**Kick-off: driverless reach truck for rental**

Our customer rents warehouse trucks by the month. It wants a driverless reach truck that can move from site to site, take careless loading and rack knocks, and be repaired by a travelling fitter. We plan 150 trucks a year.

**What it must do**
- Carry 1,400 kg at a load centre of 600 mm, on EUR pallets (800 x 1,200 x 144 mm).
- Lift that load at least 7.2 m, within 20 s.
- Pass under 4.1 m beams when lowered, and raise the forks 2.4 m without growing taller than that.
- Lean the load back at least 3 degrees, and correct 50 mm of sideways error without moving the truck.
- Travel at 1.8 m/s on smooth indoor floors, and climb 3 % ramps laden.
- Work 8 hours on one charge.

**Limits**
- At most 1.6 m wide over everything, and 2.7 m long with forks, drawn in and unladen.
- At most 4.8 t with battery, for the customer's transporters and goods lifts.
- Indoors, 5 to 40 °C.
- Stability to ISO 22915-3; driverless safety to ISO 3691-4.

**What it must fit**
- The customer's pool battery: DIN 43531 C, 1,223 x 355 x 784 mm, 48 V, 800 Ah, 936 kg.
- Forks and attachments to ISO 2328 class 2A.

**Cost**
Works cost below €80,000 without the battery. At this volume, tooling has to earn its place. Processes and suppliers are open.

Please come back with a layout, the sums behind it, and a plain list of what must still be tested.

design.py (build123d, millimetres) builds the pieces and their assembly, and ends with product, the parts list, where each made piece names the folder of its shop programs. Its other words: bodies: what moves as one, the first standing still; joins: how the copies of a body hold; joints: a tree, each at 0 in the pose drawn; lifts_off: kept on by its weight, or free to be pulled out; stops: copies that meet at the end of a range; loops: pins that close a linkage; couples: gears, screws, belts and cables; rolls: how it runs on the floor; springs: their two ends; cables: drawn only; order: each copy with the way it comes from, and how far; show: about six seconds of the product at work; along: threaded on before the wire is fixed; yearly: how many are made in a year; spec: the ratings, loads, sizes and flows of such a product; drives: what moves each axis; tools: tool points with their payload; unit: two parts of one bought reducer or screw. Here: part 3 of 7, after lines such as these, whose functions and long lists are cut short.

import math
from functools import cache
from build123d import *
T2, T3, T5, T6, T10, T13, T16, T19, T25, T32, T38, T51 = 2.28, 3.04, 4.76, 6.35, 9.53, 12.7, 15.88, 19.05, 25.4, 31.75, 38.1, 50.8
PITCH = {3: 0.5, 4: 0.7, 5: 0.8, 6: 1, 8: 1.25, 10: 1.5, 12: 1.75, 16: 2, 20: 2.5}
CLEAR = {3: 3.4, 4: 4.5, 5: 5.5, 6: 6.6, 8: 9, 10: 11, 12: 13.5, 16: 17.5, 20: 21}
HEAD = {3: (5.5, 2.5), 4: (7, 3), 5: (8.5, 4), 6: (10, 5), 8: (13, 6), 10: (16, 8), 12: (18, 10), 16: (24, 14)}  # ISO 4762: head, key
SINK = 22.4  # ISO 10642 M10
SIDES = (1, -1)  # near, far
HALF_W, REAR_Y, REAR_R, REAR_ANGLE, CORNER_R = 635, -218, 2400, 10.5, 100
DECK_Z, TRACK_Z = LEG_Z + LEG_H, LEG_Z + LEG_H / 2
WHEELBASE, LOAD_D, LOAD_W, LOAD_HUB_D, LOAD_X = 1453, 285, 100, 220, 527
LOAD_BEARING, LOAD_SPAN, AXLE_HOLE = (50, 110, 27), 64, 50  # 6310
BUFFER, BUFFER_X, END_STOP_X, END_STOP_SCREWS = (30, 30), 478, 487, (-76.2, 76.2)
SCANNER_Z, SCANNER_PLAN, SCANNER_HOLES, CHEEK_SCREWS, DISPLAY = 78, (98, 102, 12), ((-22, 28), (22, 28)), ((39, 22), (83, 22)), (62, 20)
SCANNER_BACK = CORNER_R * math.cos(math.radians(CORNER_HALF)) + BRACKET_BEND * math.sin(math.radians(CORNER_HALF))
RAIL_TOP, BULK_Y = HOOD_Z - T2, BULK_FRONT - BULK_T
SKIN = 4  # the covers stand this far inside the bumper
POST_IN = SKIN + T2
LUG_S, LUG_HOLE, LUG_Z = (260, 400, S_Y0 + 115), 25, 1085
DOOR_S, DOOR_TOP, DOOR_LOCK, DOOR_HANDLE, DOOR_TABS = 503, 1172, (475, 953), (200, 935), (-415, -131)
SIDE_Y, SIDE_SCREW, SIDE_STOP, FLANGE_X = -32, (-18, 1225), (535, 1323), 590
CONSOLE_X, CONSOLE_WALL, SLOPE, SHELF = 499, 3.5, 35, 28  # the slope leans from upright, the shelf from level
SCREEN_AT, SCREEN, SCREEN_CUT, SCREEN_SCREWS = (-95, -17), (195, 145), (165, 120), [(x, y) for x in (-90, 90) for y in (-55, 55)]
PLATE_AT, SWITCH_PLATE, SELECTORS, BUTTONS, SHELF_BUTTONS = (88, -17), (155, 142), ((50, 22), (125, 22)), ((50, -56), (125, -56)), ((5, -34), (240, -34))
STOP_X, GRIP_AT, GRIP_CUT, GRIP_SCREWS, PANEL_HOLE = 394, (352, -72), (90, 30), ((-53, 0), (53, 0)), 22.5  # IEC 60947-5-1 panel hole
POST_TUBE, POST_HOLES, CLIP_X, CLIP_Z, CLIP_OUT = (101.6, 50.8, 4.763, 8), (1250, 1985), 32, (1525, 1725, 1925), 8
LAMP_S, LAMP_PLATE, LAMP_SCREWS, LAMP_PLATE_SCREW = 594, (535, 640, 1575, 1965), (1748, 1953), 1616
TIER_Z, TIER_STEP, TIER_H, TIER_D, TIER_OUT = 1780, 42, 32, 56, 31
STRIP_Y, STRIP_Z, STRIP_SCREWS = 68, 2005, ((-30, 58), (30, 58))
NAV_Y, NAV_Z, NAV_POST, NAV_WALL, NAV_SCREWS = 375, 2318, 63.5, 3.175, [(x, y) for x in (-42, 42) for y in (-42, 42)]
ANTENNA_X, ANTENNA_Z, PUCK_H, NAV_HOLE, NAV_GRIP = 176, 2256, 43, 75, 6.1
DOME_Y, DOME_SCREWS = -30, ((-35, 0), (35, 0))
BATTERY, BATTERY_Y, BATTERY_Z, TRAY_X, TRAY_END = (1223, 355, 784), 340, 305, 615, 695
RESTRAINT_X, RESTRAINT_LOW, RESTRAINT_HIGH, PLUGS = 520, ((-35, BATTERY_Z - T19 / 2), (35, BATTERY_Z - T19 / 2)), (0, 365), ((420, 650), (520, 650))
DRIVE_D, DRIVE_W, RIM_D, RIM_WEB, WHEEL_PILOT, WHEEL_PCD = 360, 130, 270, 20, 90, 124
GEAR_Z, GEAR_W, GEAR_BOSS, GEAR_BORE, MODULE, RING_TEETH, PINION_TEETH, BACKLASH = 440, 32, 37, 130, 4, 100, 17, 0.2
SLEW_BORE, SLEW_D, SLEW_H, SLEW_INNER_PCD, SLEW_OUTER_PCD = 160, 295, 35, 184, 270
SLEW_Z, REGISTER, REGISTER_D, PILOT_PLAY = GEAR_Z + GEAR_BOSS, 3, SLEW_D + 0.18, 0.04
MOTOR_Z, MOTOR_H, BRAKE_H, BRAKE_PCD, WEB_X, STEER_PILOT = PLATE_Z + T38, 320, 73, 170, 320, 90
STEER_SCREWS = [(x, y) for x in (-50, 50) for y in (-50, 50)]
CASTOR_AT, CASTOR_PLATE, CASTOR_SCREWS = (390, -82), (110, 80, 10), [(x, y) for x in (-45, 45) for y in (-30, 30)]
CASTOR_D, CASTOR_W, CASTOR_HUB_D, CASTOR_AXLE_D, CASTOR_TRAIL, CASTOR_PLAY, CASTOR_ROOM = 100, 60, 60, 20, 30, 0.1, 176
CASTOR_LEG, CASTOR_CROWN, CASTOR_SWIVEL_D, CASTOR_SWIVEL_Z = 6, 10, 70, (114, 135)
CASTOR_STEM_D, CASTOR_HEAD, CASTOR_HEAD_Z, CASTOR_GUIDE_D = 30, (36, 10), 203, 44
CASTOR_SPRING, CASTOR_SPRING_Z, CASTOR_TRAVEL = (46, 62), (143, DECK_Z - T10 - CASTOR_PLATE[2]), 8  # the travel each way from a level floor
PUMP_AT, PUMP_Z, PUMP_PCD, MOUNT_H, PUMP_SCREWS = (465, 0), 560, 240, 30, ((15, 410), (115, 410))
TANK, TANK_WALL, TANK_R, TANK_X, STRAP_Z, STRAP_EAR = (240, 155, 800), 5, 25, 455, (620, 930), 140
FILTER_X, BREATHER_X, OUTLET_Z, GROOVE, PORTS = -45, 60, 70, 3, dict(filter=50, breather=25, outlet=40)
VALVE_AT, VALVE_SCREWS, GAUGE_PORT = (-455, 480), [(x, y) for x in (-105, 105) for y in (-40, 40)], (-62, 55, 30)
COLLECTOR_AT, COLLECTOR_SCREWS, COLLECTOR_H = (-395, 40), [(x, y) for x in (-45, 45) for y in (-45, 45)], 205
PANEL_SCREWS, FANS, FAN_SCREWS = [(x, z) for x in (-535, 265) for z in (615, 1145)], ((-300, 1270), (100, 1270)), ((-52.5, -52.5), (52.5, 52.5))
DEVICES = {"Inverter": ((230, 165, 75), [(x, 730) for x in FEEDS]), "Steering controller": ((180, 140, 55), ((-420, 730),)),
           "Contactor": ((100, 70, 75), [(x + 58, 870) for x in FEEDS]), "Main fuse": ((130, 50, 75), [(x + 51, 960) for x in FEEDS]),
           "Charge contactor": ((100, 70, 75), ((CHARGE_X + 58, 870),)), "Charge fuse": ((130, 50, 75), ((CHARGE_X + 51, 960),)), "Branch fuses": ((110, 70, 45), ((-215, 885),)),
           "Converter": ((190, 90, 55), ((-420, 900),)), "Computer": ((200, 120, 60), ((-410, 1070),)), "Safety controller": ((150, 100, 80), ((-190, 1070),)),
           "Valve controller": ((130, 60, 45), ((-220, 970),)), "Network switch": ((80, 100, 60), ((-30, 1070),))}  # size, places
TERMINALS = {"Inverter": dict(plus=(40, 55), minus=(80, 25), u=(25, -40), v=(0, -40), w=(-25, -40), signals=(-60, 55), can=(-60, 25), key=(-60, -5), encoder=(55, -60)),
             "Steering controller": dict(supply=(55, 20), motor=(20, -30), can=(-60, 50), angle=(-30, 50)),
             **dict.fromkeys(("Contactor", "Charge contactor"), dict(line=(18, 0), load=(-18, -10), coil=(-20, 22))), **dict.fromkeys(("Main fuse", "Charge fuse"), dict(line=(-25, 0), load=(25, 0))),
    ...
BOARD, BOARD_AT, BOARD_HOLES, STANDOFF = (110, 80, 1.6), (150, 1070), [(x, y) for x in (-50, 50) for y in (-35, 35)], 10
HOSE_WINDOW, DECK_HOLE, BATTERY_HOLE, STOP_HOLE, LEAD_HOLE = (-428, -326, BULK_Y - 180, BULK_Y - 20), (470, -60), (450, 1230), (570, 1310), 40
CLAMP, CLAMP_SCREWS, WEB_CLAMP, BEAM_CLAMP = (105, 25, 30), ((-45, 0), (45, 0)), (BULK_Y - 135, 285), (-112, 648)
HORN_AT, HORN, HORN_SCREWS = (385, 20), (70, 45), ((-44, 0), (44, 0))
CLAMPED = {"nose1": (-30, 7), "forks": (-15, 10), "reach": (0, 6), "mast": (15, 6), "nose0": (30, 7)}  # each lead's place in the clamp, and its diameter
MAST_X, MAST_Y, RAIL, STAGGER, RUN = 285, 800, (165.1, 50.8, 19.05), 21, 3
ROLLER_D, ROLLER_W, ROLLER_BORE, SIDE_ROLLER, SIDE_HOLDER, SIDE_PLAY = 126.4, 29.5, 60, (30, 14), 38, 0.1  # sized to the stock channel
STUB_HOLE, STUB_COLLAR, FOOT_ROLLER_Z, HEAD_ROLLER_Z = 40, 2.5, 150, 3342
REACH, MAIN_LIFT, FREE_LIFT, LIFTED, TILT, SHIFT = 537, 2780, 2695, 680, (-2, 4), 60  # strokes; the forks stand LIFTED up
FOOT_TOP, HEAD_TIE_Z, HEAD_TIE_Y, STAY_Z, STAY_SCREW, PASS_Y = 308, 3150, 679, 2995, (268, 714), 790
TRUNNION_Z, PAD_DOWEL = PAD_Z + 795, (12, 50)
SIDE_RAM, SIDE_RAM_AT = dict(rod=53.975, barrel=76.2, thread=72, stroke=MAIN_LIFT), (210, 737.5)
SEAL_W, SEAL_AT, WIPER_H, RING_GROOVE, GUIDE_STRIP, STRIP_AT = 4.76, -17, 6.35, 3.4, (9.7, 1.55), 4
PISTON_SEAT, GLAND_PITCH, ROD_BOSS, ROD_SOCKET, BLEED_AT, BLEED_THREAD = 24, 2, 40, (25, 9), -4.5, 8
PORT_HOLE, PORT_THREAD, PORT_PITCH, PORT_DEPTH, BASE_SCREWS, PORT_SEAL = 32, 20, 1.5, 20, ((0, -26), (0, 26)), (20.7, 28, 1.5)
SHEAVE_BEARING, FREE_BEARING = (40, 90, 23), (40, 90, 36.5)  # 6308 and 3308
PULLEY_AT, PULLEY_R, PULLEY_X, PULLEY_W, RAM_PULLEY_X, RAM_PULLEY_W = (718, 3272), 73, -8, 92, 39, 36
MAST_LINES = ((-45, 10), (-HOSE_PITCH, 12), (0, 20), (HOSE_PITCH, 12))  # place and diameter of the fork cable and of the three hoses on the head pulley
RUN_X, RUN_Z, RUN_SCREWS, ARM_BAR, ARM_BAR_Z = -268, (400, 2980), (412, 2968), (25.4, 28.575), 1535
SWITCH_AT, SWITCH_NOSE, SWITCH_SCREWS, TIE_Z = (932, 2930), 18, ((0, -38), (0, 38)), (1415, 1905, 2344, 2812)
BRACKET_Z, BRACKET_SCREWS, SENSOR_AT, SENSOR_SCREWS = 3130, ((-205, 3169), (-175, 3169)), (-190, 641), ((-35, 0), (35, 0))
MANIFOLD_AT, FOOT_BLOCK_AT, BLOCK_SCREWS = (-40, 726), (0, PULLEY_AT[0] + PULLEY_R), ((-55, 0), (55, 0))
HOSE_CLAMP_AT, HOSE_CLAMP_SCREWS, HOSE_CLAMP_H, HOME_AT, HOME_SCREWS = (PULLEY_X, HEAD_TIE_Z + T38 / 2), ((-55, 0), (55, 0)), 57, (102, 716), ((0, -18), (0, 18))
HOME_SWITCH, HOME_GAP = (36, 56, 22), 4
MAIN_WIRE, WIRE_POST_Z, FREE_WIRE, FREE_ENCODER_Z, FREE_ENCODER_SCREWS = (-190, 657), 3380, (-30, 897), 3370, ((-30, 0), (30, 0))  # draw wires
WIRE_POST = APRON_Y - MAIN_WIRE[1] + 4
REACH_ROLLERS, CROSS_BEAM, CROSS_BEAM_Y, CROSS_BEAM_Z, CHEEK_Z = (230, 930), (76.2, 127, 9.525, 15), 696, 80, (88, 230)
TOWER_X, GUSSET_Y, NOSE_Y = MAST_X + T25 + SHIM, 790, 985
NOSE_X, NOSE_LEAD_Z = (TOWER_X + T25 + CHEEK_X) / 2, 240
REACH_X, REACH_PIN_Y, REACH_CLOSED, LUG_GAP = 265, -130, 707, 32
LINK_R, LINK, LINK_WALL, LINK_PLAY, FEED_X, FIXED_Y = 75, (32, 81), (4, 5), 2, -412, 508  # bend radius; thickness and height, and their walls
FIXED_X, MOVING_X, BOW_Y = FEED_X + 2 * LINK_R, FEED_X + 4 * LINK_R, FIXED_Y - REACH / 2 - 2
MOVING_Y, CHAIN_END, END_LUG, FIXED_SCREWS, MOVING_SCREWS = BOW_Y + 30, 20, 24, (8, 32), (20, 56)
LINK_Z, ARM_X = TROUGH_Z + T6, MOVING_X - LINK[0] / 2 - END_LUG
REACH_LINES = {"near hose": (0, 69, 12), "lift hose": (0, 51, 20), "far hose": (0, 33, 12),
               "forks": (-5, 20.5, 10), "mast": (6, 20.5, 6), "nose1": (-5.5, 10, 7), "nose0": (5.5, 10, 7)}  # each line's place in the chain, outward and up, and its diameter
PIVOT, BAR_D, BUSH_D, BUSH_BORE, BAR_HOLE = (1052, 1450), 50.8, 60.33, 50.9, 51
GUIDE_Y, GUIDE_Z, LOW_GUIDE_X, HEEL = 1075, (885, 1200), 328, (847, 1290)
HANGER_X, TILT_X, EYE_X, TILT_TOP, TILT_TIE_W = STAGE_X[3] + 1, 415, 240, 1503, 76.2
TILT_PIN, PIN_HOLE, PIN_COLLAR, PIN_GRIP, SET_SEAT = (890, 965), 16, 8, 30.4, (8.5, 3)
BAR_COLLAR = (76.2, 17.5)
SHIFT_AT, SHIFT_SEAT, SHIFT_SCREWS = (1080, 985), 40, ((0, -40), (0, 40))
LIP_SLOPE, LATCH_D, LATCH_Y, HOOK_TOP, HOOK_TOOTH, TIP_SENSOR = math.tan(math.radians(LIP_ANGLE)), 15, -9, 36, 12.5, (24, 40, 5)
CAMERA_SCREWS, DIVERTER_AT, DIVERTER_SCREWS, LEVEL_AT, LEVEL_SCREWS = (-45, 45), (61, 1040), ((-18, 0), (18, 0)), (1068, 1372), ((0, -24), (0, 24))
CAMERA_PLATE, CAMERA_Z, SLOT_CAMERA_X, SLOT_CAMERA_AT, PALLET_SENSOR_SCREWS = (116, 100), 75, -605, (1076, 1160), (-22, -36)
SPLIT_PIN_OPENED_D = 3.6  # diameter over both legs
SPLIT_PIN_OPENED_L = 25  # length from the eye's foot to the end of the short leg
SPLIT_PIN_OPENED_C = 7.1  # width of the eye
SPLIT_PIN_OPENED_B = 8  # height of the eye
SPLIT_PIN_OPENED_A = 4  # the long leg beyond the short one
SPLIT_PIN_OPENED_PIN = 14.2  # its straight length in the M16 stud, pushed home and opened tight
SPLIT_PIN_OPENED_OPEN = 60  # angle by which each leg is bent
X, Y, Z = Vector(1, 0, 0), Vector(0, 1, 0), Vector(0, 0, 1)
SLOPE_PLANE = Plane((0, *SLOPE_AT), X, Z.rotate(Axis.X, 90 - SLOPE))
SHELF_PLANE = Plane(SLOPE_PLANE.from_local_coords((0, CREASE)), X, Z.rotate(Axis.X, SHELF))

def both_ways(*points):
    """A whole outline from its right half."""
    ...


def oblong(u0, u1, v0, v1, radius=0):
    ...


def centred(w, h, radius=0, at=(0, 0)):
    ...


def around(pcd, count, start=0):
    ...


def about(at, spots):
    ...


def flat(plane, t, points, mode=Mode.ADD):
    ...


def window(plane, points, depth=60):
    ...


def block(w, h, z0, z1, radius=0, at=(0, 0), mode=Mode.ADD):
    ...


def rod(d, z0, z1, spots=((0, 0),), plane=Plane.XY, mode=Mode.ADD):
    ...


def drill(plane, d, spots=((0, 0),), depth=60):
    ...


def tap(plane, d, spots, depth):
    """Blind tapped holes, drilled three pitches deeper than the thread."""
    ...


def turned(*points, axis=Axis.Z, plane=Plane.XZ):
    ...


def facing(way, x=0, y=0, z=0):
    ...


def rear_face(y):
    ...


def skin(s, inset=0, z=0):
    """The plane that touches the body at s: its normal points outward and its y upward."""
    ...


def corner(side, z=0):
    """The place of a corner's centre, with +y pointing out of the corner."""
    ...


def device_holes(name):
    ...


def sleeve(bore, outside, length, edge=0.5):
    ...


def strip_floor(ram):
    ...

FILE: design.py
def make_fork_latch():
    """Its guide is pressed into the upper hook, and its sprung pin stands in a notch until the lever lifts it. They are drawn as one piece."""
    with BuildPart() as p:
        rod(LATCH_D, -11, HOOK_TOP)
        rod(LATCH_D + 4, HOOK_TOP, HOOK_TOP + 4)
        block(44, 10, HOOK_TOP + 4, HOOK_TOP + 10, 4, (14, 0))
    return p.part


# ---------------------------------------------------------------- fasteners
FASTENERS = {  # all that go into tapped steel on the mast, the fork head, the wheels, the pump and the battery are set with medium thread lock
    "Wheel cover screw": "ISO7380 M8x20", "Skirt screw": "ISO7380 M8x20", "Scanner bracket screw": "ISO4762 M8x16", "Scanner screw": "ISO4762 M5x12", "Nose scanner screw": "ISO4762 M5x16",
    "Scanner cheek screw": "ISO7380 M5x10", "Stay screw": "ISO4017 M8x16",
    "Restraint screw": "ISO4017 M10x20", "Wrap screw": "ISO4762 M6x16", "Door screw": "ISO7380 M6x12", "Clamp screw": "ISO4762 M6x40", "Side cover screw": "ISO7380 M6x12",
    "Top cover screw": "ISO7380 M6x12", "Console screw": "ISO7380 M6x16", "Screen screw": "ISO4762 M4x10", "Handle screw": "ISO7380 M4x12", "Handle nut": "ISO10511 M4",
    "Lamp plate screw": "ISO7380 M5x10", "Signal tower screw": "ISO7380 M5x16", "Light strip screw": "ISO7380 M5x10", "Navigation laser screw": "ISO4762 M5x16", "Antenna nut": "ISO4035 M12",
    "Obstacle camera screw": "ISO7380 M5x16", "Axle screw with thread lock": "ISO4017 M16x30", "Wheel bolt": "ISO4017 M12x40", "Gearbox screw": "ISO4762 M10x80", "Slewing ring screw": "ISO4762 M10x60",
    "Traction motor screw": "ISO4762 M10x35", "Brake screw": "ISO4762 M8x90", "Encoder screw": "ISO4762 M4x12", "Steering motor screw": "ISO4762 M8x35", "Pinion screw with thread lock": "ISO4762 M8x20",
    "Pump bracket screw": "ISO4017 M10x25", "Pump mount nut": "ISO10511 M8", "Strap screw": "ISO4762 M6x16", "Valve block screw": "ISO4762 M8x90", "Electronics plate screw": "ISO4762 M8x20",
    "Device screw": "ISO4762 M5x12", "Board screw": "ISO4762 M3x6", "Fan screw": "ISO4762 M4x50", "Cap screw": "ISO4762 M16x70", "Foot pad screw": "ISO4017 M16x45",
    "Foot tie screw": "ISO4017 M12x30", "Crosshead screw": "ISO4762 M10x50", "Rod screw": "ISO4762 M12x90", "Piston screw with thread lock": "ISO4762 M16x60", "Yoke screw": "ISO4762 M12x45",
    "Up stop screw": "ISO10642 M10x30", "Anchor nut": "ISO4032 M16", "Anchor jam nut": "ISO4035 M16", "Hose block screw": "ISO4762 M8x55", "Fin screw": "ISO4762 M8x20", "Sensor bracket screw": "ISO4762 M6x12",
    "Height sensor screw": "ISO4762 M5x12", "Energy chain screw": "ISO4762 M6x12", "Stage switch screw": "ISO4762 M5x30", "Tilt shaft screw with thread lock": "ISO4017 M16x30", "Hanger set screw": "ISO4026 M8x16",
    "Diverter screw": "ISO4762 M6x25", "Tilt sensor screw": "ISO4762 M5x40", "Camera screw": "ISO4762 M6x35", "Free lift encoder screw": "ISO4762 M5x80",
    "Anchor lock nut": "ISO4035 M16", "Main base screw": "ISO4762 M8x40", "Free lift base screw": "ISO4762 M8x65", "Chain keeper screw": "ISO4762 M8x20", "Hose keeper screw": "ISO7380 M6x20",
    "Hose clamp screw": "ISO4762 M8x70", "Eye plug screw": "ISO4017 M16x20", "Shift cylinder screw": "ISO4762 M8x50", "Shift rod screw with thread lock": "ISO4017 M12x45", "Fork stop screw": "ISO4017 M16x30",
    "Pallet sensor screw": "ISO4762 M4x30", "End stop screw": "ISO4762 M12x30", "Battery hook screw": "ISO4762 M10x55", "Battery clamp screw": "ISO4017 M10x35", "Collector screw": "ISO4762 M8x20",
    "Drive plate screw": "ISO4762 M12x60", "Gear guard screw": "ISO4762 M8x55", "Horn screw": "ISO4762 M6x12", "Fixed end screw": "ISO7380 M6x16", "Moving end screw": "ISO4762 M6x20",
    "Castor screw": "ISO4762 M8x20"}
HEXAGONS = {4: (7, 2.8, 3.2), 8: (13, 5.3, 6.8), 10: (16, 6.4, 8.4), 12: (18, 7.5, 10.8), 16: (24, 10, 14.8)}  # across flats, bolt head, nut


def hexagon(flats, z0, z1, mode=Mode.ADD):
    flat(Plane.XY.offset(z0), z1 - z0, around(flats / math.cos(math.pi / 6), 6), mode)


@cache
def fastener(name):
    standard, size = name.split(" M")
    d, length = (*map(int, size.split("x")), 0)[:2]
    with BuildPart() as p:
        if length:
            rod(d, -length, 0)
        if standard == "ISO4762":
            rod(HEAD[d][0], 0, d)
            hexagon(HEAD[d][1], 0.45 * d, d, Mode.SUBTRACT)
        elif standard == "ISO7380":
            r, high = {4: 3.8, 5: 4.75, 6: 5.25, 8: 7}[d], 0.55 * d
            turned((0, 0), (r, 0), (r, 0.15 * high), (0.9 * r, 0.4 * high), (0.4 * r, high), (0, high))
            hexagon(0.6 * d, 0.4 * high, high, Mode.SUBTRACT)
        elif standard == "ISO10642":
            turned((0, 0), (SINK / 2, 0), (0, -SINK / 2))
            hexagon(6, -4, 0, Mode.SUBTRACT)
        elif standard == "ISO4026":
            chamfer(p.edges().sort_by(Axis.Z)[0], 0.6)
            hexagon(d / 2, -d / 2, 0, Mode.SUBTRACT)
        elif standard == "ISO4017":
            hexagon(HEXAGONS[d][0], 0, HEXAGONS[d][1])
        else:
            hexagon(HEXAGONS[d][0], 0, d / 2 if standard == "ISO4035" else HEXAGONS[d][2])
            if standard == "ISO10511":
                rod(1.3 * d, 0, {4: 5, 8: 9.2}[d])
            drill(Plane.XY, d)
    return p.part


def make_fastener(use):
    return fastener(FASTENERS[use])


def ring(bore, outside, z0, z1):
    with BuildPart() as p:
        rod(outside, z0, z1)
        rod(bore, z0, z1, mode=Mode.SUBTRACT)
    return p.part


def make_circlip(groove, thick):
    """DIN 471, sprung into its groove."""
    with BuildPart() as p:
        add(ring(groove, 1.25 * groove, 0, thick))
        window(Plane.XY, oblong(-2, 2, -groove, 0))
    return p.part


def make_split_pin_opened_pin():
    gap = 0.01 * SPLIT_PIN_OPENED_D  # half the play between the legs
    r = (SPLIT_PIN_OPENED_C - SPLIT_PIN_OPENED_D) / 2 + gap  # inside of the eye
    h = SPLIT_PIN_OPENED_B - SPLIT_PIN_OPENED_C / 2  # its centre
    r_foot = (h * h + gap * gap - r * r) / (2 * (r - gap))
    x, z = (r_foot + gap) * r / (r_foot + r), r_foot * h / (r_foot + r)
    with BuildPart() as pin:
        for side, length in ((1, SPLIT_PIN_OPENED_L + SPLIT_PIN_OPENED_A), (-1, SPLIT_PIN_OPENED_L)):
            with BuildSketch() as section:  # half-round wire, the flat inside
                Circle(SPLIT_PIN_OPENED_D / 2)
                with Locations((side * (gap - SPLIT_PIN_OPENED_D), 0)):
                    Rectangle(2 * SPLIT_PIN_OPENED_D, 2 * SPLIT_PIN_OPENED_D, mode=Mode.SUBTRACT)
            bend, turn = SPLIT_PIN_OPENED_D, math.radians(SPLIT_PIN_OPENED_OPEN)
            x_bent, z_bent = side * (gap + bend - bend * math.cos(turn)), -SPLIT_PIN_OPENED_PIN - bend * math.sin(turn)
            tail = length - SPLIT_PIN_OPENED_PIN - bend * turn
            with BuildLine(Plane.XZ) as leg:
                Line((side * gap, 0), (side * gap, -SPLIT_PIN_OPENED_PIN))
                TangentArc((side * gap, -SPLIT_PIN_OPENED_PIN), (x_bent, z_bent), tangent=(0, -1))
                Line((x_bent, z_bent), (x_bent + side * tail * math.sin(turn), z_bent - tail * math.cos(turn)))
            sweep(section.sketch, path=leg.line)
        with BuildLine(Plane.XZ) as eye_line:
            foot = TangentArc((-gap, 0), (-x, z), tangent=(0, 1))
            eye = TangentArc((-x, z), (x, z), tangent=foot % 1)
            TangentArc((x, z), (gap, 0), tangent=eye % 1)
        sweep(section.sketch, path=eye_line.line)
    return pin.part


def make_bar_collar():
    """A slit clamp collar; its own screw across the slit is left undrawn."""
    outside, width = BAR_COLLAR
    with BuildPart() as p:
        add(sleeve(BAR_D, outside, width))
        window(Plane.XY, oblong(0, outside, -1, 1))
    return p.part


def make_dowel():
    """ISO 8735 pull dowel, in the middle of its m6 band: the thread in its outer end draws it."""
    d, length = PAD_DOWEL
    with BuildPart() as p:
        rod(d + 0.012, 0, length)
        chamfer(p.edges().filter_by(GeomType.CIRCLE), d / 10)
        tap(Plane.XY.offset(length), 6, [(0, 0)], 12)
    return p.part


def make_yoke_spacer():
    return ring(FREE_BEARING[0] + 0.2, 50, 0, 3)


def make_large_washer():
    return ring(6.4, 18, 0, 1.6)


def make_grommet(hole, grip):
    r = hole / 2
    with BuildPart() as p:
        turned((r - 2.5, -2.5), (r + 2.5, -2.5), (r + 2.5, 0), (r, 0), (r, grip), (r + 2.5, grip), (r + 2.5, grip + 2.5), (r - 2.5, grip + 2.5))
    return p.part


def make_edge_trim():
    u0, u1, v0, v1 = HOSE_WINDOW
    with BuildPart() as p:
        for grow, z0, z1, mode in ((2.5, -2.5, 0, Mode.ADD), (0, 0, T10, Mode.ADD), (2.5, T10, T10 + 2.5, Mode.ADD), (-2.5, -2.5, T10 + 2.5, Mode.SUBTRACT)):
            flat(Plane.XY.offset(z0), z1 - z0, oblong(u0 - grow, u1 + grow, v0 - grow, v1 + grow, 15 + grow), mode)
    return p.part


def make_cable_clamp():
    """Its two halves are drawn as one."""
    with BuildPart() as p:
        block(*CLAMP[:2], 0, CLAMP[2], 3)
        drill(Plane.XY, CLEAR[6], CLAMP_SCREWS)
        for x, d in CLAMPED.values():
            drill(Plane.XZ, d, [(x, CLAMP[2] / 2)])
    return p.part


def make_wire_post():
    with BuildPart() as p:
        rod(6, -8, 0)
        hexagon(10, 0, WIRE_POST)
        drill(Plane.XZ, 3, [(0, WIRE_POST - 4)])
    return p.part


def make_pinion_washer():
    return ring(8.4, 34, 0, 4)


def make_standoff():
    with BuildPart() as p:
        hexagon(5.5, 0, STANDOFF)
        rod(3, -6, 0)
        drill(Plane.XY.offset(STANDOFF), 3, depth=7)
    return p.part


def make_rubber_mount():
    with BuildPart() as p:
        rod(40, 0, MOUNT_H)
        rod(8, -23, MOUNT_H + 23)
    return p.part


def make_buffer():
    with BuildPart() as p:
        rod(BUFFER[0], 0, BUFFER[1])
        rod(8, -20, 0)
    return p.part


def make_hose_clamp():
    """Its two halves are drawn as one."""
    with BuildPart() as p:
        block(130, 30, 0, HOSE_CLAMP_H, 3)
        drill(Plane.XY, CLEAR[8], HOSE_CLAMP_SCREWS)
        for x, d in MAST_LINES:
            drill(Plane.XZ, d, [(x - PULLEY_X, HEAD_TIE_Y - PULLEY_AT[0] + PULLEY_R)])
    return p.part


def make_cable_clip():
    with BuildPart() as p:
        block(20, 20, 0, 2, 2)
        block(11, 6, 2, CLIP_OUT + 5.5)
        drill(Plane.XZ, 7, [(0, CLIP_OUT)])
    return p.part


def make_cable_tie():
    r, lead = SIDE_RAM["barrel"] / 2, 3.5
    with BuildPart() as p:
        for grow, mode in ((1.6, Mode.ADD), (0, Mode.SUBTRACT)):
            slant = math.acos((r - lead) / (r + lead))
            with BuildSketch():
                Circle(r + grow)
                with Locations((r + lead, 0)):
                    Circle(lead + grow)
                Polygon(*((x + (radius + grow) * math.cos(slant), way * (radius + grow) * math.sin(slant)) for x, radius, way in ((0, r, -1), (r + lead, lead, -1), (r + lead, lead, 1), (0, r, 1))), align=None)
            extrude(amount=7.6, mode=mode)
    return p.part


# ---------------------------------------------------------------- bearings, rollers and tyres
def race(inside, outside, z0, z1, outer):
    """One ring of a bearing; its balls or rollers are drawn as a ridge on the inner ring."""
    pitch, mid, ball = (inside + outside) / 4, (z0 + z1) / 2, min(outside - inside, 2 * (z1 - z0)) / 14
    r, back = (pitch + 0.05, outside / 2) if outer else (pitch, inside / 2)
    turned((back, z0), (r, z0), (r, mid - ball), (r + ball, mid), (r, mid + ball), (r, z1), (back, z1))


def make_bearing_ring(size, outer):
    with BuildPart() as p:
        race(*size[:2], 0, size[2], outer)
    return p.part


def make_slewing_inner_ring():
    with BuildPart() as p:
        race(SLEW_BORE, SLEW_D, 0, SLEW_H, False)
        window(Plane.XY.offset(SLEW_H), centred(SLEW_D, SLEW_D), 2)
        drill(Plane.XY, CLEAR[10], around(SLEW_INNER_PCD, 6, 30))
        drill(Plane.XY.offset(SLEW_H), 18, around(SLEW_INNER_PCD, 6, 30), 13)
    return p.part


def make_slewing_outer_ring():
    with BuildPart() as p:
        race(SLEW_BORE, SLEW_D, 0, SLEW_H, True)
        window(Plane.XY, centred(2 * SLEW_D, 2 * SLEW_D), 2)
        drill(Plane.XY, 10, around(SLEW_OUTER_PCD, 6))
    return p.part


def make_bush():
    return sleeve(BUSH_BORE, BUSH_D, T25)


def make_roller():
    """Its two rings are drawn as one piece that stands with its pivot."""
    r = ROLLER_D / 2
    with BuildPart() as p:
        turned((ROLLER_BORE / 2, 0), (r - 2, 0), (r, 2), (r, ROLLER_W - 4), (r - 4, ROLLER_W), (ROLLER_BORE / 2, ROLLER_W))
    return p.part


SIDE_ROLLER_Z = RAIL[1] - RAIL[2] + RUN - SIDE_PLAY - SIDE_ROLLER[0] / 2


def make_roller_stub():
    """The bearing's own weld-on pivot, with the pocket of its side roller; x is the way of travel."""
    seat, spigot, end = ROLLER_BORE / 2, STUB_HOLE / 2 - 0.1, STUB_COLLAR + ROLLER_W
    with BuildPart() as p:
        turned((0, -13), (spigot - 1, -13), (spigot, -12), (spigot, 0), (37, 0), (37, STUB_COLLAR), (seat, STUB_COLLAR), (seat, end), (0, end))
        rod(SIDE_HOLDER, STUB_COLLAR, end, mode=Mode.SUBTRACT)
    return p.part


def make_side_roller():
    """It runs on the web. It is drawn as one piece with its holder, which is shimmed to set its play."""
    d, wide = SIDE_ROLLER
    with BuildPart() as p:
        rod(SIDE_HOLDER, STUB_COLLAR, SIDE_ROLLER_Z + 9)
        rod(d, -wide / 2, wide / 2, [(0, SIDE_ROLLER_Z)], Plane.XZ)
    return p.part


def make_tyre(bore, outside, width):
    r, half = outside / 2, width / 2
    with BuildPart() as p:
        turned((bore / 2, -half), (r - 18, -half), (r, 5 - half, 6), (r, half - 5, 6), (r - 18, half), (bore / 2, half))
    return p.part


# ---------------------------------------------------------------- stabiliser castors, drawn about the swivel axis with the floor on z = 0
def make_castor_housing():
    """The end of its guide stops the plunger's rise, and the shoulder inside stops its fall."""
    (seat, plate), (head_d, head_h) = CASTOR_SPRING_Z, CASTOR_HEAD
    with BuildPart() as p:
        block(*CASTOR_PLATE[:2], plate, plate + CASTOR_PLATE[2], 10)
        rod(CASTOR_GUIDE_D, seat + CASTOR_TRAVEL, plate)
        rod(CASTOR_STEM_D + CASTOR_PLAY, seat, CASTOR_HEAD_Z, mode=Mode.SUBTRACT)
        rod(head_d + 1, CASTOR_HEAD_Z - CASTOR_TRAVEL, CASTOR_HEAD_Z + head_h + CASTOR_TRAVEL + 1, mode=Mode.SUBTRACT)
        drill(Plane.XY.offset(plate), CLEAR[8], CASTOR_SCREWS)
    return p.part


def make_castor_plunger():
    """Stem, spring seat and the swivel's outer race are drawn as one."""
    (low, high), seat = CASTOR_SWIVEL_Z, CASTOR_SPRING_Z[0]
    with BuildPart() as p:
        race(CASTOR_STEM_D, CASTOR_SWIVEL_D, low, high, True)
        drill(Plane.XY.offset(low), 2 * CASTOR_SWIVEL_D, depth=1)
        rod(CASTOR_SWIVEL_D, high, seat)
        rod(CASTOR_STEM_D, seat, CASTOR_HEAD_Z)
        rod(CASTOR_HEAD[0], CASTOR_HEAD_Z, CASTOR_HEAD_Z + CASTOR_HEAD[1])
    return p.part


def make_castor_spring():
    return ring(*CASTOR_SPRING, *CASTOR_SPRING_Z)


def make_castor_fork():
    """Crown, legs, axle and the swivel's inner race are drawn as one."""
    (top, high), inner, front, axle_z = CASTOR_SWIVEL_Z, CASTOR_W / 2 + 1, CASTOR_SWIVEL_D / 2, CASTOR_D / 2
    rear, low = -CASTOR_TRAIL - CASTOR_AXLE_D, axle_z - CASTOR_AXLE_D
    with BuildPart() as p:
        race(CASTOR_STEM_D, CASTOR_SWIVEL_D, top, high, False)
        drill(Plane.XY.offset(high), CASTOR_SWIVEL_D, depth=1)
        flat(Plane.XY.offset(top - CASTOR_CROWN), CASTOR_CROWN, oblong(-inner, inner, rear, front))
        for x in (inner, -inner - CASTOR_LEG):
            flat(Plane.YZ.offset(x), CASTOR_LEG, [(rear, low, 15), (CASTOR_AXLE_D - CASTOR_TRAIL, low, 15), (front, top - CASTOR_CROWN), (front, top), (rear, top)])
        rod(CASTOR_AXLE_D, -inner, inner, [(-CASTOR_TRAIL, axle_z)], Plane.YZ)
    return p.part


def make_castor_hub():
    """Its two ball bearings are left undrawn."""
    return ring(CASTOR_AXLE_D + CASTOR_PLAY, CASTOR_HUB_D, -CASTOR_W / 2, CASTOR_W / 2)


# ---------------------------------------------------------------- drive unit
WHEEL_PLANE, LAY_X, SPUR_Z, SPUR_RATIO, SHAFT_D, SHAFT_END = Plane((0, 0, DRIVE_D / 2), Y, -X), -100, (382, 406), 4, 30, 430
MOTOR_EARS, BRAKE_SCREWS, ENCODER_SCREWS, ROTOR = around(SLEW_OUTER_PCD, 4, 45), around(BRAKE_PCD, 3, 90), ((-40, 0), (40, 0)), (120, 70, 250)


def key(shaft, z0, z1, play=0, mode=Mode.ADD):
    """DIN 6885 key, 8 x 7, on +x."""
    flat(Plane.XY.offset(z0), z1 - z0, oblong(0, shaft / 2 + 3 + 10 * play, -3.98 - play, 3.98 + play), mode)


def make_gearbox_case():
    axle = DRIVE_D / 2
    with BuildPart() as p:
        rod(210, 412, GEAR_Z)
        rod(GEAR_BORE - PILOT_PLAY, GEAR_Z, SLEW_Z)
        flat(Plane.XY.offset(372), 42, oblong(LAY_X - 89, 89, -89, 89, 88))
        flat(Plane.YZ.offset(-165), 90, both_ways((92, axle), (50, 380)))
        rod(188, 25.5, 165, plane=WHEEL_PLANE)
        rod(70.06, 20, 152, plane=WHEEL_PLANE, mode=Mode.SUBTRACT)
        rod(164, 117, 140.5, plane=WHEEL_PLANE, mode=Mode.SUBTRACT)
        rod(36.06, axle + 30, 432, [(LAY_X, 0)], mode=Mode.SUBTRACT)
        rod(164, SPUR_Z[0] - 0.3, SPUR_Z[1] + 0.3, [(LAY_X, 0)], mode=Mode.SUBTRACT)
        rod(44, SPUR_Z[0] - 2, 420, mode=Mode.SUBTRACT)
        rod(50.06, 412, SLEW_Z, mode=Mode.SUBTRACT)
        rod(60.5, 439.7, 450.3, mode=Mode.SUBTRACT)
        drill(Plane.XY.offset(GEAR_Z), 10, around(SLEW_INNER_PCD, 6, 30), 25)
    return p.part


def make_gearbox_output():
    with BuildPart() as p:
        rod(WHEEL_PILOT - 0.06, -16, 0)
        rod(160, 0, 25)
        rod(70, 25, 150)
        rod(160, 119, 140)
        drill(Plane.XY, 12, around(WHEEL_PCD, 5, 90), 24)
    return p.part


def make_gearbox_layshaft():
    with BuildPart() as p:
        rod(36, DRIVE_D / 2 + 40, 430)
        rod(160, *SPUR_Z)
    return p.part


def make_gearbox_input():
    with BuildPart() as p:
        rod(38, SPUR_Z[0], 414)
        rod(50, 414, SLEW_Z - 2)
        rod(60, 440, 450)
        rod(SHAFT_D + 0.04, SHAFT_END, SLEW_Z, mode=Mode.SUBTRACT)
        key(SHAFT_D, SHAFT_END, SLEW_Z, 0.02, Mode.SUBTRACT)
    return p.part


def motor_frame(d, z0, z1):
    """A ribbed motor housing with its terminal box on +y."""
    rod(d - 12, z0, z1)
    for low, high in ((z0, z0 + 35), (z1 - 35, z1)):
        rod(d, low, high)
    for x, y in around(d - 12, 24):
        rod(11, z0, z1, [(x, y)])
    block(d / 2, 50, z1 - 80, z1 - 10, 8, (0, d / 2))


def make_traction_stator():
    with BuildPart() as p:
        motor_frame(220, 0, MOTOR_H)
        rod(SLEW_BORE - 0.06, -10, 0)
        with BuildSketch():
            for angle in (45, -45):
                SlotCenterToCenter(SLEW_OUTER_PCD, 30, angle)
        extrude(amount=18)
        rod(ROTOR[0] + 1, ROTOR[1] - 0.3, ROTOR[2] + 0.3, mode=Mode.SUBTRACT)
        drill(Plane.XY, SHAFT_D + 0.06, depth=MOTOR_H)
        drill(Plane.XY, CLEAR[10], MOTOR_EARS, 20)
        drill(Plane.XY.offset(MOTOR_H), 8, BRAKE_SCREWS, 20)
    return p.part


def make_traction_rotor():
    with BuildPart() as p:
        rod(SHAFT_D, SHAFT_END - MOTOR_Z, MOTOR_H + BRAKE_H + 25)
        rod(*ROTOR)
        key(SHAFT_D, SHAFT_END - MOTOR_Z + 3, SLEW_Z - MOTOR_Z - 5)
        key(SHAFT_D, MOTOR_H + 2, MOTOR_H + 28)
    return p.part


def make_brake_body():
    with BuildPart() as p:
        rod(BRAKE_PCD + 20, 11.3, BRAKE_H)
        rod(13, 0, 12, BRAKE_SCREWS)
        drill(Plane.XY, 50, depth=BRAKE_H)
        drill(Plane.XY, 8.4, BRAKE_SCREWS, BRAKE_H)
        drill(Plane.XY.offset(BRAKE_H), 4, ENCODER_SCREWS, 12)
    return p.part


def make_brake_disc():
    with BuildPart() as p:
        rod(BRAKE_PCD - 20, 0.15, 11.15)
        rod(48, 0.15, 30)
        drill(Plane.XY, SHAFT_D + 0.04)
        key(SHAFT_D, 0, 30, 0.02, Mode.SUBTRACT)
    return p.part


def make_motor_encoder():
    with BuildPart() as p:
        block(96, 30, 0, 4, 12)
        rod(62, 0, 42)
        drill(Plane.XY, SHAFT_D + 0.2, depth=28)
        drill(Plane.XY, CLEAR[4], ENCODER_SCREWS)
    return p.part


def make_steering_motor_case():
    with BuildPart() as p:
        rod(STEER_PILOT - 0.06, -T25, 0)
        block(124, 124, 0, 14, 12)
        rod(104, 14, 115)
        rod(112, 115, 255)
        rod(70, 255, 290)
        block(50, 40, 205, 250, 5, (0, 62))
        drill(Plane.XY, 35.06, depth=50)
        rod(60.5, 9.7, 30.3, mode=Mode.SUBTRACT)
        drill(Plane.XY, CLEAR[8], STEER_SCREWS, 15)
    return p.part


def make_steering_motor_shaft():
    end, shoulder = GEAR_Z - 2 - MOTOR_Z, GEAR_Z + GEAR_W + 2 - MOTOR_Z
    with BuildPart() as p:
        rod(24.98, end + 0.5, shoulder)
        rod(35, shoulder, 48)
        rod(60, 10, 30)
        key(25, end + 3, shoulder - 3)
        drill(Plane.XY.offset(end), 8, depth=22)
    return p.part


# ---------------------------------------------------------------- hydraulics
def tilt_length(angle):
    bar = Vector(0, GUIDE_Y - PIVOT[0], GUIDE_Z[0] - PIVOT[1]).rotate(Axis.X, angle)
    return (bar + Vector(0, *PIVOT) - Vector(0, *TILT_PIN)).length


SMALL_RAM = dict(bore=32, rod=18, tube=38.1, rear=(25, 42, PIN_GRIP - 0.4), start=24, base=10, piston=20, gland=25)  # an eye: pin, outside, width
REACH_RAM = dict(bore=50, rod=30, tube=60, rear=(25, 50, LUG_GAP - 1), front=(25, 50, LUG_GAP - 1), start=42, base=16, piston=36, gland=40, stroke=REACH, closed=REACH_CLOSED)
TILT_RAM = dict(SMALL_RAM, front=(BAR_D, 72, 30), stroke=tilt_length(TILT[1]) - tilt_length(TILT[0]), closed=tilt_length(TILT[0]))
SHIFT_RAM = dict(bore=50, rod=30, tube=60, piston=36, flange=16, port=70)
HOSE_BLOCK, BURST_STUD, ANCHOR_H, ANCHOR_STUD, VALVE_D = (130, 40, 42), 16, 50, 112, 78
BURST_H, SPLIT_PIN_AT = 36, 6


def eye(size, z, to):
    pin, outside, width = size
    rod(outside, -width / 2, width / 2, [(0, z)], Plane.YZ)
    block(min(width, 26), 24, *sorted((z, to)))
    drill(Plane.YZ, pin + 0.1, [(0, z)])


def ports(ram):
    floor = ram["start"] + ram["base"]
    return floor + 6, floor + ram["piston"] + ram["stroke"]


def make_cylinder_barrel(ram):
    """A double-acting cylinder along z, its rear pin along x and its ports on -y."""
    floor, head = ram["start"] + ram["base"], ports(ram)[1]
    with BuildPart() as p:
        rod(ram["tube"], ram["start"], head + ram["gland"])
        eye(ram["rear"], 0, ram["start"])
        rod(20, 0, ram["tube"] / 2 + 9, [(0, z) for z in ports(ram)], Plane.XZ)
        rod(ram["bore"], floor, head, mode=Mode.SUBTRACT)
        rod(ram["rod"] + 0.1, head, head + ram["gland"], mode=Mode.SUBTRACT)
    return p.part


def make_cylinder_rod(ram):
    floor, neck = ram["start"] + ram["base"], ram["closed"] - ram["front"][1] / 2 - 3
    with BuildPart() as p:
        rod(ram["bore"] - 0.1, floor, floor + ram["piston"])
        rod(ram["rod"], floor, neck)
        eye(ram["front"], ram["closed"], neck)
    return p.part


def make_shift_barrel():
    """Along z, with a spigot and a flange for each hanger, and its ports on +y."""
    half, room = HANGER_X, SHIFT + SHIFT_RAM["piston"] / 2
    with BuildPart() as p:
        rod(SHIFT_RAM["tube"], -half, half)
        rod(SHIFT_SEAT - 0.2, -half - 8, half + 8)
        for z in (-half, half - SHIFT_RAM["flange"]):
            block(40, 100, z, z + SHIFT_RAM["flange"], 12)
            rod(8, z, z + SHIFT_RAM["flange"], SHIFT_SCREWS, mode=Mode.SUBTRACT)
        rod(20, -SHIFT_RAM["tube"] / 2 - 9, 0, [(0, side * SHIFT_RAM["port"]) for side in SIDES], Plane.XZ)
        rod(SHIFT_RAM["bore"], -room, room, mode=Mode.SUBTRACT)
        drill(Plane.XY, SHIFT_RAM["rod"] + 0.1, depth=half + 8)
    return p.part


def make_shift_rod():
    """It goes right through, so that it pulls as hard as it pushes; its near end is screwed to the carrier."""
    with BuildPart() as p:
        rod(SHIFT_RAM["rod"], 0.5 - EYE_X, EYE_X)
        rod(SHIFT_RAM["bore"] - 0.1, -SHIFT_RAM["piston"] / 2, SHIFT_RAM["piston"] / 2)
        drill(Plane.XY.offset(EYE_X), 12, depth=25)
    return p.part


def make_seal(inside):
    """A U-cup whose lips open to +z, drawn as far into both faces as they are squeezed."""
    r, squeeze = inside / 2, 0.3
    with BuildPart() as p:
        turned((r + 0.3, 0), (r + SEAL_W - 0.3, 0), (r + SEAL_W + squeeze, 6), (r + SEAL_W - 0.7, 7), (r + SEAL_W / 2, 4), (r + 0.7, 7), (r - squeeze, 6))
    return p.part


def make_wiper(inside):
    """A lip in a steel case, drawn as far into the rod as it is squeezed."""
    r, case = inside / 2, inside / 2 + SEAL_W + 0.04
    with BuildPart() as p:
        turned((r + 2, 0), (case, 0), (case, WIPER_H), (r - 0.3, WIPER_H), (r - 0.3, WIPER_H - 1), (r + 2, 2.5))
    return p.part


def make_o_ring(ram):
    with BuildPart() as p:
        Torus((ram["thread"] - 4 + 2.5) / 2, 1.25)
    return p.part


def make_guide_strip(ram):
    floor = strip_floor(ram)
    with BuildPart() as p:
        add(ring(2 * floor, 2 * (floor + GUIDE_STRIP[1]), 0, GUIDE_STRIP[0]))
        window(Plane.XY, oblong(-1, 1, -2 * floor, 0))
    return p.part


def make_burst_valve():
    with BuildPart() as p:
        hexagon(30, -BURST_H, 0)
        rod(PORT_THREAD, 0, BURST_STUD)
        rod(12, 8 - BURST_H, BURST_STUD, mode=Mode.SUBTRACT)
    return p.part


def make_bonded_seal_ring():
    return ring(23.33, PORT_SEAL[1], 0, PORT_SEAL[2])


def make_bonded_seal_lip():
    """Drawn as far into both faces as it is squeezed."""
    r, web, t = PORT_SEAL[0] / 2, 11.66, PORT_SEAL[2]
    with BuildPart() as p:
        turned((r, 0.45), (r + 0.3, -0.22), (r + 0.65, -0.22), (web, 0), (web, t), (r + 0.65, t + 0.22), (r + 0.3, t + 0.22), (r, t - 0.45))
    return p.part


def make_bleed_screw():
    """Its cone shuts on the floor of its hole. It is headless and sunk, so the gland may stop at any angle."""
    seat, thread_end = BLEED_THREAD + 3 * PITCH[6] + 0.3, 1.5 - BLEED_THREAD
    with BuildPart() as p:
        turned((0, -seat - 0.7), (0.83, -seat - 0.7), (2, -seat), (2, thread_end), (3, thread_end), (3, -0.3), (0, -0.3))
        hexagon(3, -3.5, 0, Mode.SUBTRACT)
    return p.part


def make_pressure_sensor():
    with BuildPart() as p:
        rod(12, -12, 0)
        hexagon(22, 0, 10)
        rod(22, 10, 48)
        rod(12, 48, 58)
    return p.part


def make_hose_block():
    with BuildPart() as p:
        block(*HOSE_BLOCK[:2], 0, HOSE_BLOCK[2], 3)
        drill(Plane.XY, CLEAR[8], BLOCK_SCREWS)
    return p.part


def make_chain_anchor(chain, cross):
    """Its pin lies along y, and the hole for its split pin square to the plane cross."""
    wide = chain[1]
    with BuildPart() as p:
        block(22, wide, 0, ANCHOR_H, 2)
        rod(16, -ANCHOR_STUD, 0)
        drill(cross, 4, [(0, SPLIT_PIN_AT - ANCHOR_STUD)])
        for y in (-wide / 4, wide / 4):
            block(30, wide / 4, ANCHOR_H - 22, ANCHOR_H, at=(0, y), mode=Mode.SUBTRACT)
        rod(6, -wide / 2, wide / 2, [(0, ANCHOR_H - 9)], Plane.XZ)
    return p.part


def make_pump_unit():
    with BuildPart() as p:
        motor_frame(200, 0, 340)
        flat(Plane.XY, 12, [(*spot, 18) for spot in around(PUMP_PCD + 72, 3)])
        rod(100, -45, 0)
        block(84, 100, -150, -45, 18)
        drill(Plane.XY, CLEAR[8], around(PUMP_PCD, 3), 13)
    return p.part

def tank_fitting(port, inside, head, high, barbed=True):
    """A barbed one has a lid; the other is open at both ends."""
    r, wall = port / 2, -TANK_WALL - 0.1
    with BuildPart() as p:
        rod(port, -inside, 0)
        rod(head, 0, high)
        chamfer(p.edges().group_by(Axis.Z)[-1], 3)
        if barbed:
            turned((0, wall), (r + 0.5, wall), (r, wall - 4), (0, wall - 4))
        rod(0.8 * port, -inside, high - 6 * barbed, mode=Mode.SUBTRACT)
    return p.part


def make_return_filter():
    return tank_fitting(PORTS["filter"], 600, 90, 60)


def make_breather():
    return tank_fitting(PORTS["breather"], 20, 50, 40)


def make_tank_outlet():
    return tank_fitting(PORTS["outlet"], 60, 56, 25, False)


def make_valve_block():
    with BuildPart() as p:
        block(240, 110, 0, VALVE_D, 4)
        rod(34, VALVE_D, VALVE_D + 60, [(x, y) for x in (-66, -22, 22, 66) for y in (-28, 28)])
        drill(Plane.XY, CLEAR[8], VALVE_SCREWS, VALVE_D)
        drill(facing(Y, *GAUGE_PORT), 12, depth=15)
    return p.part


# ---------------------------------------------------------------- electrics
BATTERY_EYES = [(y, BATTERY[2] - 25) for y in (90, 270)]


def boxed(w, h, high, holes, d, depth=None, radius=4):
    """A housing on z = 0 with screw holes right through, or tapped from behind."""
    with BuildPart() as p:
        block(w, h, 0, high, radius)
        chamfer(p.edges().group_by(Axis.Z)[-1], 2)
        drill(Plane.XY, d if depth else CLEAR[d], holes, depth or high)
    return p.part


def make_battery():
    w, deep, high = BATTERY
    with BuildPart() as p:
        block(w, deep, 0, high, 8, (0, deep / 2))
        for side in SIDES:
            drill(Plane.YZ.offset(side * w / 2), 44, BATTERY_EYES, 20)
        drill(Plane.XZ.offset(-deep), 10, [(side * RESTRAINT_X, RESTRAINT_HIGH[1] - BATTERY_Z) for side in SIDES], 18)
    return p.part


def make_battery_eye():
    return ring(26, 44, -20, 1)


def make_battery_plug():
    return boxed(80, 60, 70, [(0, 0)], 12, 5)


def make_collector():
    """It hangs by its flange on z = 0. Its two sprung brushes run up onto the charger's floor plate."""
    with BuildPart() as p:
        block(116, 116, 0, 10, 10)
        block(64, 64, 10, COLLECTOR_H - 25, 6)
        for side in SIDES:
            block(20, 56, COLLECTOR_H - 25, COLLECTOR_H, 4, (side * 18, 0))
        drill(Plane.XY, CLEAR[8], COLLECTOR_SCREWS)
    return p.part


def make_device(name):
    w, h, high = DEVICES[name][0]
    with BuildPart() as p:
        block(w, h, 0, 6, 3)
        block(w - 32, h, 6, high - 12, 3)
        chamfer(p.edges().group_by(Axis.Z)[-1], 2)
        rod(22 if "plus" in TERMINALS[name] or "line" in TERMINALS[name] else 15, 6, high, list(TERMINALS[name].values()))
        drill(Plane.XY, CLEAR[5], device_holes(name))
    return p.part


def make_fan():
    with BuildPart() as p:
        block(120, 120, 0, 38, 6)
        drill(Plane.XY, 115.6)
        rod(54, 0, 36)
        for turn in (45, -45):
            flat(Plane.XY.rotated((0, 0, turn)), 4.5, centred(118, 6))
        for d in (74, 96):  # finger guard
            add(ring(d - 2, d + 2, 0, 2))
        for turn in range(0, 360, 72):
            flat(Plane.YZ.rotated((0, 0, turn)).offset(20), 33, [(-15, 8), (-13, 8), (15, 34), (13, 34)])
        drill(Plane.XY, 4.3, [(x, y) for x, _ in FAN_SCREWS for _, y in FAN_SCREWS])
    return p.part


def scanner_plan():
    wide, deep, radius = SCANNER_PLAN
    return both_ways((wide / 2, 0), (wide / 2, deep, radius))


def make_scanner_display():
    with BuildPart() as p:
        flat(rear_face(SCANNER_PLAN[1] + 1), 1, centred(*DISPLAY, 3, (0, 26)))
    return p.part


def make_scanner_window():
    with BuildPart() as p:
        with Locations((0, 56, 40)):
            Cone(33, 43, 32, align=(Align.CENTER, Align.CENTER, Align.MIN))
        rod(88, 72, 80, [(0, 56)])
    return p.part


def make_scanner_base():
    with BuildPart() as p:
        flat(Plane.XY, 12, scanner_plan())
    return p.part


def make_scanner():
    with BuildPart() as p:
        flat(Plane.XY.offset(12), 28, scanner_plan())
        drill(Plane.XZ, 5, SCANNER_HOLES, 10)
        for side in SIDES:
            drill(Plane.YZ.offset(side * SCANNER_PLAN[0] / 2), 5, CHEEK_SCREWS, 10)
    return p.part


def panel_switch(collar, high):
    """IEC 60947-5-1 body for a 22.5 hole."""
    rod(22, -45, 0)
    turned((0, 0), (collar / 2, 0), (collar / 2, 2), (15, min(high - 1, 9)), (14, high), (0, high))


def make_stop_body():
    with BuildPart() as p:
        panel_switch(60, 24)
    return p.part


def make_stop_head():
    with BuildPart() as p:
        turned((0, 24), (13, 24), (20, 29), (20, 46, 8), (0, 46))
    return p.part


def make_selector():
    with BuildPart() as p:
        panel_switch(34, 12)
        block(9, 30, 12, 28, 3)
    return p.part


def make_button():
    with BuildPart() as p:
        panel_switch(32, 10)
        rod(22, 10, 12)
    return p.part


def make_panel_nut():
    with BuildPart() as p:
        hexagon(27, 0, 6)
        drill(Plane.XY, 22)
    return p.part


def make_screen():
    with BuildPart() as p:
        block(*SCREEN, 0, 14, 10)
        chamfer(p.edges().group_by(Axis.Z)[-1], 3)
        block(SCREEN_CUT[0] - 2, SCREEN_CUT[1] - 2, -35, 0, 6)
        block(SCREEN[0] - 16, SCREEN[1] - 16, 12, 14, 5, mode=Mode.SUBTRACT)
        drill(Plane.XY, 4, SCREEN_SCREWS, 9)
    return p.part


def make_screen_mask():
    with BuildPart() as p:
        block(SCREEN[0] - 16, SCREEN[1] - 16, 12, 14, 5)
        window(Plane.XY, centred(152, 92))
    return p.part


def make_screen_glass():
    with BuildPart() as p:
        block(152, 92, 12, 14)
    return p.part


def make_handle():
    w, h = GRIP_CUT
    with BuildPart() as p:
        block(w + 30, h + 14, 0, 2.5, 4)
        block(w - 1, h - 1, -22, 0, 5)
        block(w - 6, h - 6, -20, 3, 3, mode=Mode.SUBTRACT)
        drill(Plane.XY, CLEAR[4], GRIP_SCREWS)
    return p.part


TOWER_PLANE = Plane((0, 0, TIER_OUT), X, Y)


def make_signal_tower():
    top = TIER_Z + 3 * TIER_STEP + TIER_H
    with BuildPart() as p:
        rod(TIER_D - 10, TIER_Z - 22, top + 7, plane=TOWER_PLANE)
        for z0, z1 in ((TIER_Z - 22, TIER_Z), *((TIER_Z + k * TIER_STEP + TIER_H, TIER_Z + (k + 1) * TIER_STEP) for k in range(3)), (top, top + 7)):
            rod(TIER_D, z0, z1, plane=TOWER_PLANE)
        for z0, z1 in ((LAMP_SCREWS[0] - 9, TIER_Z), (top, LAMP_SCREWS[1] + 9)):
            flat(Plane.XY, 5, oblong(-14, 14, z0, z1, 2))
        drill(Plane.XY, CLEAR[5], [(0, z) for z in LAMP_SCREWS], 6)
    return p.part


def make_lens():
    return ring(TIER_D - 10, TIER_D, 0, TIER_H)


def make_light_strip():
    with BuildPart() as p:
        block(160, 50, 0, 18, 8)
        flat(Plane.XY, 3, both_ways((50, 20), (42, STRIP_SCREWS[0][1] + 10, 6)))
        drill(Plane.XY, CLEAR[5], STRIP_SCREWS)
    return p.part


def make_strip_lens():
    with BuildPart() as p:
        block(140, 28, 18, 21, 6)
        rod(20, 21, 25, [(27 * k, 0) for k in range(-2, 3)])
    return p.part


def make_navigation_base():
    return boxed(106, 106, 50, NAV_SCREWS, 5, 12, 8)


def make_navigation_window():
    with BuildPart() as p:
        turned((0, 50), (50, 50), (50, 62), (30, 68), (30, 82), (0, 82))
    return p.part


def make_navigation_cap():
    with BuildPart() as p:
        turned((0, 82), (37.5, 82), (37.5, 123, 6), (0, 123))
    return p.part


def make_antenna():
    with BuildPart() as p:
        turned((0, -18), (6, -18), (6, 0), (35, 0), (35, PUCK_H, 4), (0, PUCK_H))
    return p.part


def make_antenna_whip():
    with BuildPart() as p:
        turned((0, 0), (11, 0), (9, 95, 6), (0, 95))
    return p.part


def make_obstacle_camera():
    with BuildPart() as p:
        turned((0, 0), (55, 0), (55, 62), (42, 68), (36, 88, 14), (0, 88))
        drill(Plane.XY, 5, DOME_SCREWS, 10)
    return p.part


def make_height_sensor():
    with BuildPart() as p:
        add(boxed(110, 60, 60, SENSOR_SCREWS, 5, 10))
        for z in (14, 26, 38, 50):
            block(94, 4, z - 2, z + 2, at=(0, 30), mode=Mode.SUBTRACT)
    return p.part


def make_free_lift_encoder():
    return boxed(80, 70, 70, FREE_ENCODER_SCREWS, 5)


def make_stage_switch():
    """Its nose ends flush with the web, and sees the middle stage's foot roller 3 away at the top of the lift."""
    with BuildPart() as p:
        add(boxed(42, 96, 22, SWITCH_SCREWS, 5))
        rod(SWITCH_NOSE, 0.25 - RAIL[2], 0)
    return p.part


def make_home_switch():
    """It looks from its +y end across the mast at its flag, and tells the safety controller that the mast has left the free lift."""
    return boxed(*HOME_SWITCH, HOME_SCREWS, 5)


def make_pallet_sensor():
    """It looks along the blade at the pallet's edge."""
    with BuildPart() as p:
        add(boxed(80, 30, 22, [(z + 4, 0) for z in PALLET_SENSOR_SCREWS], 4))
        rod(12, -16, 0, [(22, 11)], Plane.XZ)
    return p.part


def make_tilt_sensor():
    return boxed(56, 62, 30, LEVEL_SCREWS, 5)


def make_diverter():
    return boxed(54, 70, 35, DIVERTER_SCREWS, 6, 12)


def make_camera():
    with BuildPart() as p:
        add(boxed(112, 50, 28, [(x, 0) for x in CAMERA_SCREWS], 6))
        rod(20, 28, 32, [(-16, 0), (16, 0)])
    return p.part


def make_energy_chain():
    """Its back on y = 0, with an end bracket at each screw. It lies still along the upright, and its links are one piece."""
    low, high = RUN_Z[0] + 25, RUN_Z[1] - 25
    links = round((high - low) / 40)
    step = (high - low) / links
    ribs = [(y, low + step * (k + part)) for k in range(links) for y, part in ((-36, 0), (-36, 0.6), (-28, 0.6), (-28, 1))]
    with BuildPart() as p:
        flat(Plane.YZ.offset(-15), 30, [(-3, RUN_Z[0]), (-3, low), *ribs, (-3, high), (-3, RUN_Z[1]), (0, RUN_Z[1]), (0, RUN_Z[0])])
        block(22, 22, low, high, at=(0, -14), mode=Mode.SUBTRACT)
        drill(Plane.XZ, CLEAR[6], [(0, z) for z in RUN_SCREWS], 4)
    return p.part


def make_reach_chain():
    """The five links of its bow, which rolls along the trough at half the reach's speed."""
    (thick, high), (bar, band) = LINK, LINK_WALL
    with BuildPart() as p:
        add(ring(2 * LINK_R - thick, 2 * LINK_R + thick, 0, high))
        chamfer(p.edges().filter_by(GeomType.CIRCLE), 4.5)
        add(ring(2 * (LINK_R + bar) - thick, 2 * (LINK_R - bar) + thick, band, high - band), mode=Mode.SUBTRACT)
        for turn in range(-162, 0, 36):
            flat(Plane.YZ.rotated((0, 0, turn)).offset(LINK_R - thick), 2 * thick, oblong(-12, 12, band, high - band), Mode.SUBTRACT)
        block(4 * LINK_R, 2 * LINK_R, 0, high, at=(0, LINK_R), mode=Mode.SUBTRACT)
    return p.part


def chain_end(outward_x, z0, lug):
    """An end bracket that grips each line. Its lug lies inside the loop; its two halves are drawn as one."""
    thick, high = LINK
    block(thick, CHAIN_END, z0, high, at=(0, CHAIN_END / 2))
    block(END_LUG, lug, z0, high, at=(-outward_x * (thick + END_LUG) / 2, lug / 2))
    for out, z, d in REACH_LINES.values():
        drill(Plane.XZ, d, [(outward_x * out, z)])


def make_reach_chain_fixed_end():
    with BuildPart() as p:
        chain_end(-1, 0, sum(FIXED_SCREWS))
        drill(Plane.XY, 6, [((LINK[0] + END_LUG) / 2, y) for y in FIXED_SCREWS], 13)
    return p.part


def make_reach_chain_moving_end():
    with BuildPart() as p:
        chain_end(1, 3, CHAIN_END)
        drill(Plane.YZ.offset(ARM_X - MOVING_X), 6, [(CHAIN_END / 2, z) for z in MOVING_SCREWS], 13)
    return p.part


def make_horn():
    """It hangs by its flange on z = 0 and sounds toward the floor, so that it is heard all round."""
    d, high = HORN
    with BuildPart() as p:
        block(106, 30, 0, 4, 8)
        turned((0, 0), (d / 2, 0), (d / 2, high), (d / 2 - 4, high), (10, high - 18), (0, high - 18))
        drill(Plane.XY, CLEAR[6], HORN_SCREWS)
    return p.part


# ---------------------------------------------------------------- places
def toward(way, *points):
    return [Location(facing(way, *point)) for point in points]


def over(plane, spots, z=0):
    return [Location(plane) * Pos(u, v, z) for u, v in spots]


def across(x, t, y=0, z=0):
    """An upright plate of thickness t on each side, its inner face at x."""
    return [Pos(x, y, z), Pos(-x - t, y, z)]


def turned_over(z, t):
    """A level plate of thickness t on the near side, and the same plate turned over on the far side."""
    return [Pos(0, 0, z), Pos(0, 0, z + t) * Rot(0, 180, 0)]


def both_legs(y):
    """A piece that is drawn in the near leg, and the same piece turned over in the far one."""
    return [Pos(0, y, TRACK_Z), Pos(0, y, TRACK_Z) * Rot(0, 180, 0)]


def outward(x, *spots):
    """On each side at x, pointing away from the centre; a negative x points inward."""
    return [place for side in SIDES for place in toward(X * side * math.copysign(1, x), *((side * abs(x), y, z) for y, z in spots))]


def level(z):
    return Plane.XY.offset(z)


def flank(side, inset, y, z):
    return Plane((side * (HALF_W - inset), y, z), Y * side, X * side)


DOWN, AXLE = Rot(180, 0, 0), (WHEELBASE, LOAD_D / 2)
WASHER_X = LOAD_X + LOAD_SPAN + LOAD_BEARING[2]
CASTORS = [Pos(side * CASTOR_AT[0], CASTOR_AT[1]) for side in SIDES]
CASTOR_WHEELS = [place * Location(facing(X, 0, -CASTOR_TRAIL, CASTOR_D / 2)) for place in CASTORS]
CORNERS = [corner(side, SCANNER_Z) * Pos(0, SCANNER_BACK + T5) for side in SIDES]
NOSES = [Pos(side * NOSE_X, NOSE_Y, CHEEK_Z[0]) for side in SIDES]
WRAP_LUGS = [place for side in SIDES for place in (*(Location(skin(side * s, POST_IN + 0.1, DECK_Z)) * Rot(-90, 0, 0) for s in LUG_S),
                                                   Location(Plane((side * (HALF_W - POST_IN - 0.1), BULK_Y, LUG_Z), Z * side, -Y)))]
DOOR_GRIPS = [Location(skin(side * DOOR_HANDLE[0], SKIN, DOOR_HANDLE[1])) for side in SIDES]
CONSOLE_GRIPS = over(SLOPE_PLANE, [(side * GRIP_AT[0], GRIP_AT[1]) for side in SIDES])
STOPS = [*over(SLOPE_PLANE, [(side * STOP_X, 0) for side in SIDES]), *(Location(flank(side, SKIN, *SIDE_STOP)) for side in SIDES)]
SWITCHES = [*over(SLOPE_PLANE, [*SELECTORS, *BUTTONS], T2), *over(SHELF_PLANE, SHELF_BUTTONS)]
NUTS = [place * Pos(0, 0, -t) * DOWN for place, t in zip(STOPS + SWITCHES, [CONSOLE_WALL] * 2 + [T2] * 2 + [CONSOLE_WALL + T2] * 4 + [CONSOLE_WALL] * 2)]
TOWERS = [Location(skin(side * LAMP_S, POST_IN - T3)) for side in SIDES]
TIERS = [[tower * Location(TOWER_PLANE.offset(TIER_Z + k * TIER_STEP)) for tower in TOWERS] for k in range(4)]
STRIPS = [Location(flank(side, POST_IN, STRIP_Y, STRIP_Z)) for side in SIDES]
ANTENNAS = [(side * ANTENNA_X, NAV_Y) for side in SIDES]
PANEL, TANK_Y, TANK_TOP = rear_face(BULK_Y - T6), BULK_Y - TANK[1] / 2, DECK_Z + TANK[2]
MOUNTS, BRAKE_Z = about(PUMP_AT, around(PUMP_PCD, 3)), MOTOR_Z + MOTOR_H
